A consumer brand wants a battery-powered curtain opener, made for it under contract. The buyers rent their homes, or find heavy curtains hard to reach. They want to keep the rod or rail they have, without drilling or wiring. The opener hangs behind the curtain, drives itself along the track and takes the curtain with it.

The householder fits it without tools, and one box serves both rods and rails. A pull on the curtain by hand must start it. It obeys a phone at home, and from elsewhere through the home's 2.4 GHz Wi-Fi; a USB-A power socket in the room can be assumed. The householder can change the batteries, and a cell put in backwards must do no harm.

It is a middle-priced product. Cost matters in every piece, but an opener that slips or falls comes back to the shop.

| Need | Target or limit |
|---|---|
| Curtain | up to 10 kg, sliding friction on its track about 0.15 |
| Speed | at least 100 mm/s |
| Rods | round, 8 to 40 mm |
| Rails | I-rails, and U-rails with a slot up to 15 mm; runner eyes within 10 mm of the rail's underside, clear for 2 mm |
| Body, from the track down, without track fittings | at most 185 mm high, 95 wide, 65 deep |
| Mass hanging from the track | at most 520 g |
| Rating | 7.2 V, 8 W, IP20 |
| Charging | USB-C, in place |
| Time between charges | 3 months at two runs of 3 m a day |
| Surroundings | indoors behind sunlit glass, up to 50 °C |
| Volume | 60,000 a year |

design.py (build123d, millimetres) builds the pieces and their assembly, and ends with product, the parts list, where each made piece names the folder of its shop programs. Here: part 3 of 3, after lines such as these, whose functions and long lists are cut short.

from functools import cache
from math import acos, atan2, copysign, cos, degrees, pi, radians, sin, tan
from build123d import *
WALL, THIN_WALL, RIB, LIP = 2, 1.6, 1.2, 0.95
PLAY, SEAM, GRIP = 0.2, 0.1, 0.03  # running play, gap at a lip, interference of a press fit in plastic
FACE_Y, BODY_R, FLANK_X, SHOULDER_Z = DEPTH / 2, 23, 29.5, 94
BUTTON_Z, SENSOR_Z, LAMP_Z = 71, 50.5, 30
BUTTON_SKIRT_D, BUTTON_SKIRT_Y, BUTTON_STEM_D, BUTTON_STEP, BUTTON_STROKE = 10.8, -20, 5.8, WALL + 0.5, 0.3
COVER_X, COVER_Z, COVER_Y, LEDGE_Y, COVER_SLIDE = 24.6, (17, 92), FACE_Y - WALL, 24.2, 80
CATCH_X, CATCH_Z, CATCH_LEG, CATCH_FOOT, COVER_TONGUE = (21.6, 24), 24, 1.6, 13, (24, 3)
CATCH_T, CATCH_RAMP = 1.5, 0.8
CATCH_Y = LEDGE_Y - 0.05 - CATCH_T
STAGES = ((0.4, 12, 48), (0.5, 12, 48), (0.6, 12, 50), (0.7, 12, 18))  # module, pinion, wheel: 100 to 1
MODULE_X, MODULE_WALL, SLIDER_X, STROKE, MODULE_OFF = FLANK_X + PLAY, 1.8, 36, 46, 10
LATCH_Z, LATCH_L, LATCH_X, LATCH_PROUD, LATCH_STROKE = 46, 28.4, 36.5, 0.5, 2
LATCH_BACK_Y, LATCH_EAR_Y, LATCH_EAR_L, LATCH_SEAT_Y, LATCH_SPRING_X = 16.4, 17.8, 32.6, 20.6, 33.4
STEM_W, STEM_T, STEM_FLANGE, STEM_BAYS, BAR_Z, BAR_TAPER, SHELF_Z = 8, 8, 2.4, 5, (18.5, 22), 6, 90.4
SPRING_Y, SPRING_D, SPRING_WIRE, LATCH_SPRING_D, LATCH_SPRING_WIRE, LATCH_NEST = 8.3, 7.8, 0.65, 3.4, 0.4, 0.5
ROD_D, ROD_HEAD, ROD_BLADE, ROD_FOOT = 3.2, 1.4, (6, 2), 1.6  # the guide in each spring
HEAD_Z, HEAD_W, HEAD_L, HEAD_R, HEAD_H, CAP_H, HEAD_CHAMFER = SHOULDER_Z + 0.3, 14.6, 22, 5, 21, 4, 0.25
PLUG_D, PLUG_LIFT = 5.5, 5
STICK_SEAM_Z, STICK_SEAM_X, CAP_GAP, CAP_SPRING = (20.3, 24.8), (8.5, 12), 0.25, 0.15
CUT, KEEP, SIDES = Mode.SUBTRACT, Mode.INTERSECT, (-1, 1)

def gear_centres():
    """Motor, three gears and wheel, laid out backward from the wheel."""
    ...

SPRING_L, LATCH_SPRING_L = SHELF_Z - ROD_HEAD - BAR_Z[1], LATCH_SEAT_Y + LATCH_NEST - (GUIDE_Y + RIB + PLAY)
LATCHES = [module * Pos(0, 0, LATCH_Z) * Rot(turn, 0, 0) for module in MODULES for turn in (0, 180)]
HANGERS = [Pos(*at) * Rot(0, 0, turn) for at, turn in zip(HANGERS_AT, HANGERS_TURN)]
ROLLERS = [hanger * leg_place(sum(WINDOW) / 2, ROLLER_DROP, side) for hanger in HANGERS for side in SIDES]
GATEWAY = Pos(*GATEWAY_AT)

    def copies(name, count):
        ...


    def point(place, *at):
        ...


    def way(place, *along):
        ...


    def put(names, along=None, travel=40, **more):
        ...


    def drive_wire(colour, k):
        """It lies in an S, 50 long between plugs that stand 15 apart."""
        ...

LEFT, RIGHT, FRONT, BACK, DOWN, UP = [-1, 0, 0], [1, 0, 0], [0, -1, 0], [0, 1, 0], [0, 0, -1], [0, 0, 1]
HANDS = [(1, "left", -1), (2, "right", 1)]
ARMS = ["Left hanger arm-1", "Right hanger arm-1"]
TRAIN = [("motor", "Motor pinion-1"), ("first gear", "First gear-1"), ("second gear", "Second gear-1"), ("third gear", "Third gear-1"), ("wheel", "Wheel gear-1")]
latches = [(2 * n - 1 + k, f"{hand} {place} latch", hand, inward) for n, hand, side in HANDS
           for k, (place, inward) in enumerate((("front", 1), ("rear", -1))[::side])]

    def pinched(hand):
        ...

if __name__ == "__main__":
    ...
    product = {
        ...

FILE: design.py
        "bodies": {
            "body": [],
            "wheel": ["Axle-1", "Wheel hub-1", "Tyre-1", "Wheel gear-1", *copies("Bearing inner ring", 2)],
            **{name: [gear] for name, gear in TRAIN[1:4]},
            "motor": ["Motor shaft-1", "Motor pinion-1", "Magnet ring-1"],
            "button": ["Front button-1", "Switch plunger-1"],
            "battery cover": ["Battery cover-1", *copies("Foam pad", 2)],
            **{f"{hand} module": [f"Module back-{n}", f"Module cover-{n}", *copies("Module screw", 3 * n)[-3:], *copies("Slider spring", 2 * n)[-2:],
                                  *copies("Spring guide", 2 * n)[-2:], *copies("Latch spring", 2 * n)[-2:]] for n, hand, _ in HANDS},
            **{f"{hand} slider": [f"Slider-{n}"] for n, hand, _ in HANDS},
            **{f"{hand} head": [f"Hook head-{n}", f"Head cap-{n}"] for n, hand, _ in HANDS},
            **{f"{hand} hook": [f"Hook plug-{n}", f"Hook-{n}", f"Hook clip-{n}"] for n, hand, _ in HANDS},
            **{name: [f"Latch button-{k}"] for k, name, _, _ in latches},
            **{f"roller {k}": [f"Roller-{k}"] for k in range(1, 5)},
            "gateway cap": ["Gateway cap-1"],
        },
        "joins": [
            *[[pipe, "Front shell-1", "glue"] for pipe in ("Sensor light pipe-1", "Lamp light pipe-1")],
            # Bearings, gear pins and wheel gear are also shut in between shoulders, so none relies on its press fit alone.
            ["Bearing outer ring-1", "Front shell-1", "press"], ["Bearing outer ring-2", "Motor support-1", "press"],
            *[[pin, "Motor support-1", "press"] for pin in copies("Gear pin", 3)],
            *[[piece, "Axle-1", "press"] for piece in ("Wheel gear-1", *copies("Bearing inner ring", 2))],  # the front ring is only a push fit
            ["Wheel hub-1", "Axle-1", "overmould"], ["Tyre-1", "Wheel hub-1", "overmould"],
            *[[piece, "Motor shaft-1", "press"] for piece in ("Motor pinion-1", "Magnet ring-1")],
            *[[piece, "Sensor board-1", "solder"] for piece in ("Motor-1", "Motor socket-1")],
            *[[piece, "Main board-1", "solder"] for piece in ("Switch-1", "USB-C socket-1", "Drive socket-1", "Cell thermistor-1", *copies("Battery contact", 4))],
            ["Drive plug-1", "Motor socket-1", "press"], ["Drive plug-2", "Drive socket-1", "press"],
            ["Front button-1", "Switch plunger-1", "press"],
            *[[foam, "Battery cover-1", "glue"] for foam in copies("Foam pad", 2)],
            *[[f"Hook plug-{n}", f"Hook-{n}", "overmould"] for n in (1, 2)],
            *[[f"Hook clip-{n}", f"Hook plug-{n}", "snap"] for n in (1, 2)],
            *[[f"Head cap-{n}", f"Hook head-{n}", "weld"] for n in (1, 2)],  # all welds are ultrasonic, on an energy director
            *[[f"Hanger top-{n}", f"Hanger bottom-{n}", "weld"] for n in (1, 2)],
            ["USB-A plug-1", "Gateway board-1", "solder"],
            ["Gateway front-1", "Gateway back-1", "weld"],
        ],
        "joints": [
            *[{"name": name, "type": "hinge", "on": "body", "moves": name, "at": [x, 0, z], "axis": BACK} for (name, _), (x, z) in zip(TRAIN[::-1], gear_centres()[::-1])],
            {"name": "button", "type": "slide", "on": "body", "moves": "button", "at": [0, -FACE_Y, BUTTON_Z], "axis": BACK, "range": [0, BUTTON_STROKE],
             "holds_by": ["Switch plunger-1", "Switch-1"]},
            {"name": "battery cover", "type": "slide", "on": "body", "moves": "battery cover", "at": [0, COVER_Y, sum(COVER_Z) / 2], "axis": DOWN, "range": [0, COVER_SLIDE],
             "comes_out": True, "holds_by": ["left catch", "Rear shell-1"]},
            *[{"name": f"{hand} module", "type": "slide", "on": "body", "moves": f"{hand} module", "at": [side * FLANK_X, 0, LATCH_Z], "axis": [side, 0, 0], "range": [0, MODULE_OFF],
               "comes_out": True, "after": {name: LATCH_STROKE for _, name, of, _ in latches if of == hand}, "holds_by": [f"Latch button-{n + 1}", "Front shell-1"]} for n, hand, side in HANDS],
            *[{"name": name, "type": "slide", "on": f"{hand} module", "moves": name, "at": point(LATCHES[k - 1], LATCH_SPRING_X, -LATCH_SEAT_Y, 0), "axis": [0, inward, 0],
               "range": [0, LATCH_STROKE]} for k, name, hand, inward in latches],
            *[{"name": f"{hand} slider", "type": "slide", "on": f"{hand} module", "moves": f"{hand} slider", "at": [side * SLIDER_X, 0, SHOULDER_Z], "axis": UP, "range": [0, STROKE]}
              for _, hand, side in HANDS],
            *[{"name": f"{hand} head lock", "type": "hinge", "on": f"{hand} slider", "moves": f"{hand} head", "at": [side * SLIDER_X, 0, HEAD_Z], "axis": UP, "range": [0, 90],
               "after": {f"{hand} module": MODULE_OFF}, "holds_by": [f"Hook head-{n}", "Front shell-1"]} for n, hand, side in HANDS],
            *[{"name": f"{hand} hook", "type": "turn-slide", "on": f"{hand} head", "moves": f"{hand} hook", "at": [side * SLIDER_X, 0, HEAD_Z + HEAD_H], "axis": UP,
               "range": {"slide": [0, PLUG_LIFT], "turn": [-180, 180]}, "holds_by": "load"} for _, hand, side in HANDS],
            *[{"name": f"roller {k}", "type": "hinge", "on": "body", "moves": f"roller {k}", "at": point(place, 0, 0, 0), "axis": way(place, *UP)} for k, place in enumerate(ROLLERS, 1)],
            {"name": "gateway cap", "type": "slide", "on": "body", "moves": "gateway cap", "at": point(GATEWAY, 0, 0, STICK_SEAM_Z[0]), "axis": DOWN, "range": [0, 18],
             "comes_out": True, "holds_by": ["Gateway cap-1", "USB-A plug-1"]},
        ],
        "stops": [
            *[{"joint": f"{hand} slider", "at": at, "between": [f"Slider-{n}", stop]} for n, hand, _ in HANDS
              for at, stop in ((0, f"Module back-{n}"), (STROKE, f"Spring guide-{2 * n}"))],
            *[{"joint": f"{hand} head lock", "at": at, "between": [f"Hook head-{n}", f"Slider-{n}"]} for n, hand, _ in HANDS for at in (0, 90)],
        ],
        "limbs": [
            *[{"name": f"{hand} catch", "of": "Battery cover-1", "at": [side * sum(CATCH_X) / 2, CATCH_Y + CATCH_T / 2, CATCH_Z + CATCH_LEG], "axis": RIGHT, "range": [0, 3.5],
               "box": [[side * sum(CATCH_X) / 2 + end * WALL, y, z] for end, y, z in ((-1, CATCH_Y - 1, CATCH_Z + CATCH_LEG + SEAM), (1, LEDGE_Y + 1, CATCH_Z + CATCH_FOOT + 1))]}
              for _, hand, side in HANDS],
        ],
        "followers": [{"joint": f"{hand} catch", "between": [f"{hand} catch", "Rear shell-1"], "toward": -1} for _, hand, _ in HANDS],
        "couples": [{"follows": fast, "drive": slow, "ratio": -wheel / pinion, "between": [small, large]}
                    for (fast, small), (slow, large), (_, pinion, wheel) in zip(TRAIN, TRAIN[1:], STAGES)][::-1],
        # The motor has 2.4 ohm and 5.2 mN m/A, and idles at 0.15 A. Through 100 to 1 at 70% it gives 0.34 N m at 1.1 A, 85 rpm and 116 mm/s,
        #   and 0.6 N m at the bridge's limit of 1.8 A.
        # A curtain of 10 kg drags 15 N, 0.7 A. Once the start ramp is over, the controller takes 20 N, 0.87 A, for the end of the track or a snag:
        #   it brakes there before the tyre slips, and at an end it sets the encoder's count anew.
        "drives": [{"joint": "wheel", "by": ["Motor-1", "Motor shaft-1"], "rated": 0.3, "peak": 0.6, "speed": 510, "brake": False}],
        "springs": [
            *[{"copy": f"Slider spring-{2 * n - 1 + k}", "from": [f"{hand} slider", [side * SLIDER_X, y * SPRING_Y, BAR_Z[1]]],
               "to": [f"{hand} module", [side * SLIDER_X, y * SPRING_Y, SHELF_Z - ROD_HEAD]]} for n, hand, side in HANDS for k, y in enumerate(SIDES)],
            *[{"copy": f"Latch spring-{k}", "from": [name, point(LATCHES[k - 1], LATCH_SPRING_X, -LATCH_SEAT_Y, 0)],
               "to": [f"{hand} module", point(LATCHES[k - 1], LATCH_SPRING_X, LATCH_SPRING_L - LATCH_SEAT_Y, 0)]} for k, name, hand, _ in latches],
        ],
        # Rails: VBAT 7.2 V, 2 A, from two matched cells, by the contacts on the main board, through fuse F1 and protection U1, Q1, Q2;
        #   3.3 V, 250 mA, from regulator U3; VBUS 5 V, 1 A, from the USB-C socket to step-up charger U2, which watches thermistor TH1 between the cells.
        # Motor: bridge Q3 to Q8, with PWM, braking and a limit of 1.8 A, by poles 1 and 6 of the drive lead. Encoder: two Hall latches to controller U4, by poles 2 to 5.
        # Button, beeper, lamps, light and temperature sensors stand on the main board. There is no holding brake, fan or stop button:
        #   the front button and the current in shunt R11 stop the bridge.
        "cables": [drive_wire(colour, k) for k, colour in enumerate(("white", "blue", "green", "yellow", "black", "red"))],
        "order": [
            {"group": "motor", "steps": [
                put("Motor-1, Motor shaft-1"), put("Motor pinion-1", BACK),
                {"group": "encoder", "steps": [put("Sensor board-1"), put("Motor socket-1", BACK), put("Drive plug-1", BACK)]},
                put("@encoder", FRONT), put("Magnet ring-1", FRONT)]},
            {"group": "wheel", "steps": [put("Axle-1"), put("Wheel hub-1", FRONT), put("Tyre-1", FRONT)]},
            {"group": "drive", "steps": [
                put("Motor support-1"), put("Bearing outer ring-2, Bearing inner ring-2", FRONT), put(copies("Gear pin", 3), BACK),
                put("@motor", FRONT), put(copies("Motor screw", 2), BACK), put("@wheel", FRONT), put("Wheel gear-1", BACK),
                put("Second gear-1", BACK), put("Third gear-1", BACK), put("First gear-1", BACK), put("Gear cover-1", BACK), put(copies("Gear cover screw", 3), BACK)]},
            {"group": "main board", "steps": [
                put("Main board-1"), put("Switch-1, Switch plunger-1", FRONT), put("USB-C socket-1, Drive socket-1", FRONT),
                put(["Cell thermistor-1", *copies("Battery contact", 4)], BACK), put("Front button-1", FRONT)]},
            {"group": "front", "steps": [put("Front shell-1"), put("Bearing outer ring-1, Bearing inner ring-1", BACK), put("Sensor light pipe-1, Lamp light pipe-1", BACK, 50)]},
            {"group": "cover", "steps": [put("Battery cover-1"), put(copies("Foam pad", 2), FRONT)]},
            {"group": "body", "steps": [
                put("Rear shell-1"), put("@main board", FRONT, 50), put(copies("Board screw", 2), FRONT),
                put("@drive", FRONT, 60), put(copies("Drive screw", 3), FRONT, 60), put("Drive plug-2", FRONT, 26),
                put("@front", FRONT), put(copies("Shell screw", 4), BACK, 50), put("Cell-1", BACK), put("Cell-2", BACK),
                put("@cover", path=[[0, 0, -CATCH_FOOT], [0, 20, 0]])]},
            *[step for n, hand, side in HANDS for step in (
                {"group": f"{hand} hook", "steps": [put(f"Hook-{n}"), put(f"Hook plug-{n}", DOWN)]},
                {"group": f"{hand} head", "steps": [put(f"Head cap-{n}"), put(f"@{hand} hook", UP), put(f"Hook clip-{n}", [-1, -1, 0]), put(f"Hook head-{n}", DOWN)]},
                {"group": f"{hand} slider", "steps": [put(f"Slider-{n}"), put(copies("Slider spring", 2 * n)[-2:], UP, 85), *[
                    put(f"Spring guide-{2 * n - 1 + k}", UP, 90, turn={"at": [side * SLIDER_X, y * SPRING_Y, 0], "axis": UP, "angle": 90}) for k, y in enumerate(SIDES)]]},
                *[{"group": name, "steps": [put(f"Latch button-{k}"), put(f"Latch spring-{k}", [0, inward, 0])]} for k, name, of, inward in latches if of == hand],
                {"group": f"{hand} module", "steps": [
                    put(f"Module back-{n}"), put(f"@{hand} slider", [side, 0, 0]), *[put(f"@{name}", [side, 0, 0]) for _, name, of, _ in latches if of == hand],
                    put(f"Module cover-{n}", [side, 0, 0]), put(copies("Module screw", 3 * n)[-3:], [-side, 0, 0]),
                    put(f"@{hand} head", UP, turn={"at": [side * SLIDER_X, 0, HEAD_Z], "axis": UP, "angle": 90})]}
            )],
            {"group": "body and left module", "steps": [put("@left module"), put("@body", RIGHT, aside=pinched("left"))]},
            put("@right module"), put("@body and left module", LEFT, aside=pinched("right")),
            *[step for n, place in enumerate(HANGERS, 1) for step in (
                *[{"group": f"roller {k}", "steps": [put(f"Roller pin-{k}"), put(f"Roller-{k}", way(ROLLERS[k - 1], *UP))]} for k in (2 * n - 1, 2 * n)],
                {"group": f"hanger {n}", "steps": [
                    put(f"Hanger bottom-{n}"), *[put(f"@roller {k}", way(ROLLERS[k - 1], *RIGHT)) for k in (2 * n - 1, 2 * n)],
                    put(ARMS[n - 1], DOWN), put(f"Cross pin-{n}", way(place, *(LEFT, RIGHT)[n - 1])), put(f"Hanger top-{n}", UP)]},
                put(f"@hanger {n}", UP))],
            {"group": "gateway board", "steps": [put("Gateway board-1"), put("USB-A plug-1", FRONT)]},
            {"group": "gateway", "steps": [put("Gateway back-1"), put("@gateway board", FRONT), put("Gateway front-1", FRONT), put("Gateway cap-1", DOWN)]},
            put("@gateway", FRONT),
        ],
        "show": [
            {"move": {"left hook.slide": PLUG_LIFT, "right hook.slide": PLUG_LIFT, "left slider": 34, "right slider": 34}, "seconds": 1.2},
            {"move": {"button": BUTTON_STROKE}, "light": True, "seconds": 0.3},
            {"move": {"button": 0, "wheel": 720}, "seconds": 1.5, "steady": True},
            {"move": {"wheel": 0}, "seconds": 1.5, "steady": True},
            {"move": {"left slider": 0, "right slider": 0, "left hook.turn": 90, "right hook.turn": 90, **{name: LATCH_STROKE for _, name, _, _ in latches}}, "seconds": 0.8},
            {"move": {"left module": MODULE_OFF, "right module": MODULE_OFF}, "seconds": 0.5},
            {"move": {"left head lock": 90, "right head lock": 90}, "seconds": 0.6},
        ],
        "stands": False,
        "mounted": copies("Hook", 2),  # they hang in two runners of the curtain's track
        "beside": [*ARMS, *copies("Hanger bottom", 2), *copies("Hanger top", 2), *copies("Cross pin", 2), *copies("Roller", 4), *copies("Roller pin", 4),
                   "Gateway back-1", "Gateway front-1", "Gateway cap-1", "Gateway board-1", "USB-A plug-1"],
        "spec": {"grams": 420, "volts": 7.2, "watts": 8, "ip": 20,
                 "loads": [*[{"on": f"Hook-{n}", "newtons": 35, "way": UP} for n in (1, 2)], {"on": "Hook-1", "newtons": 20, "way": LEFT}]},
    }
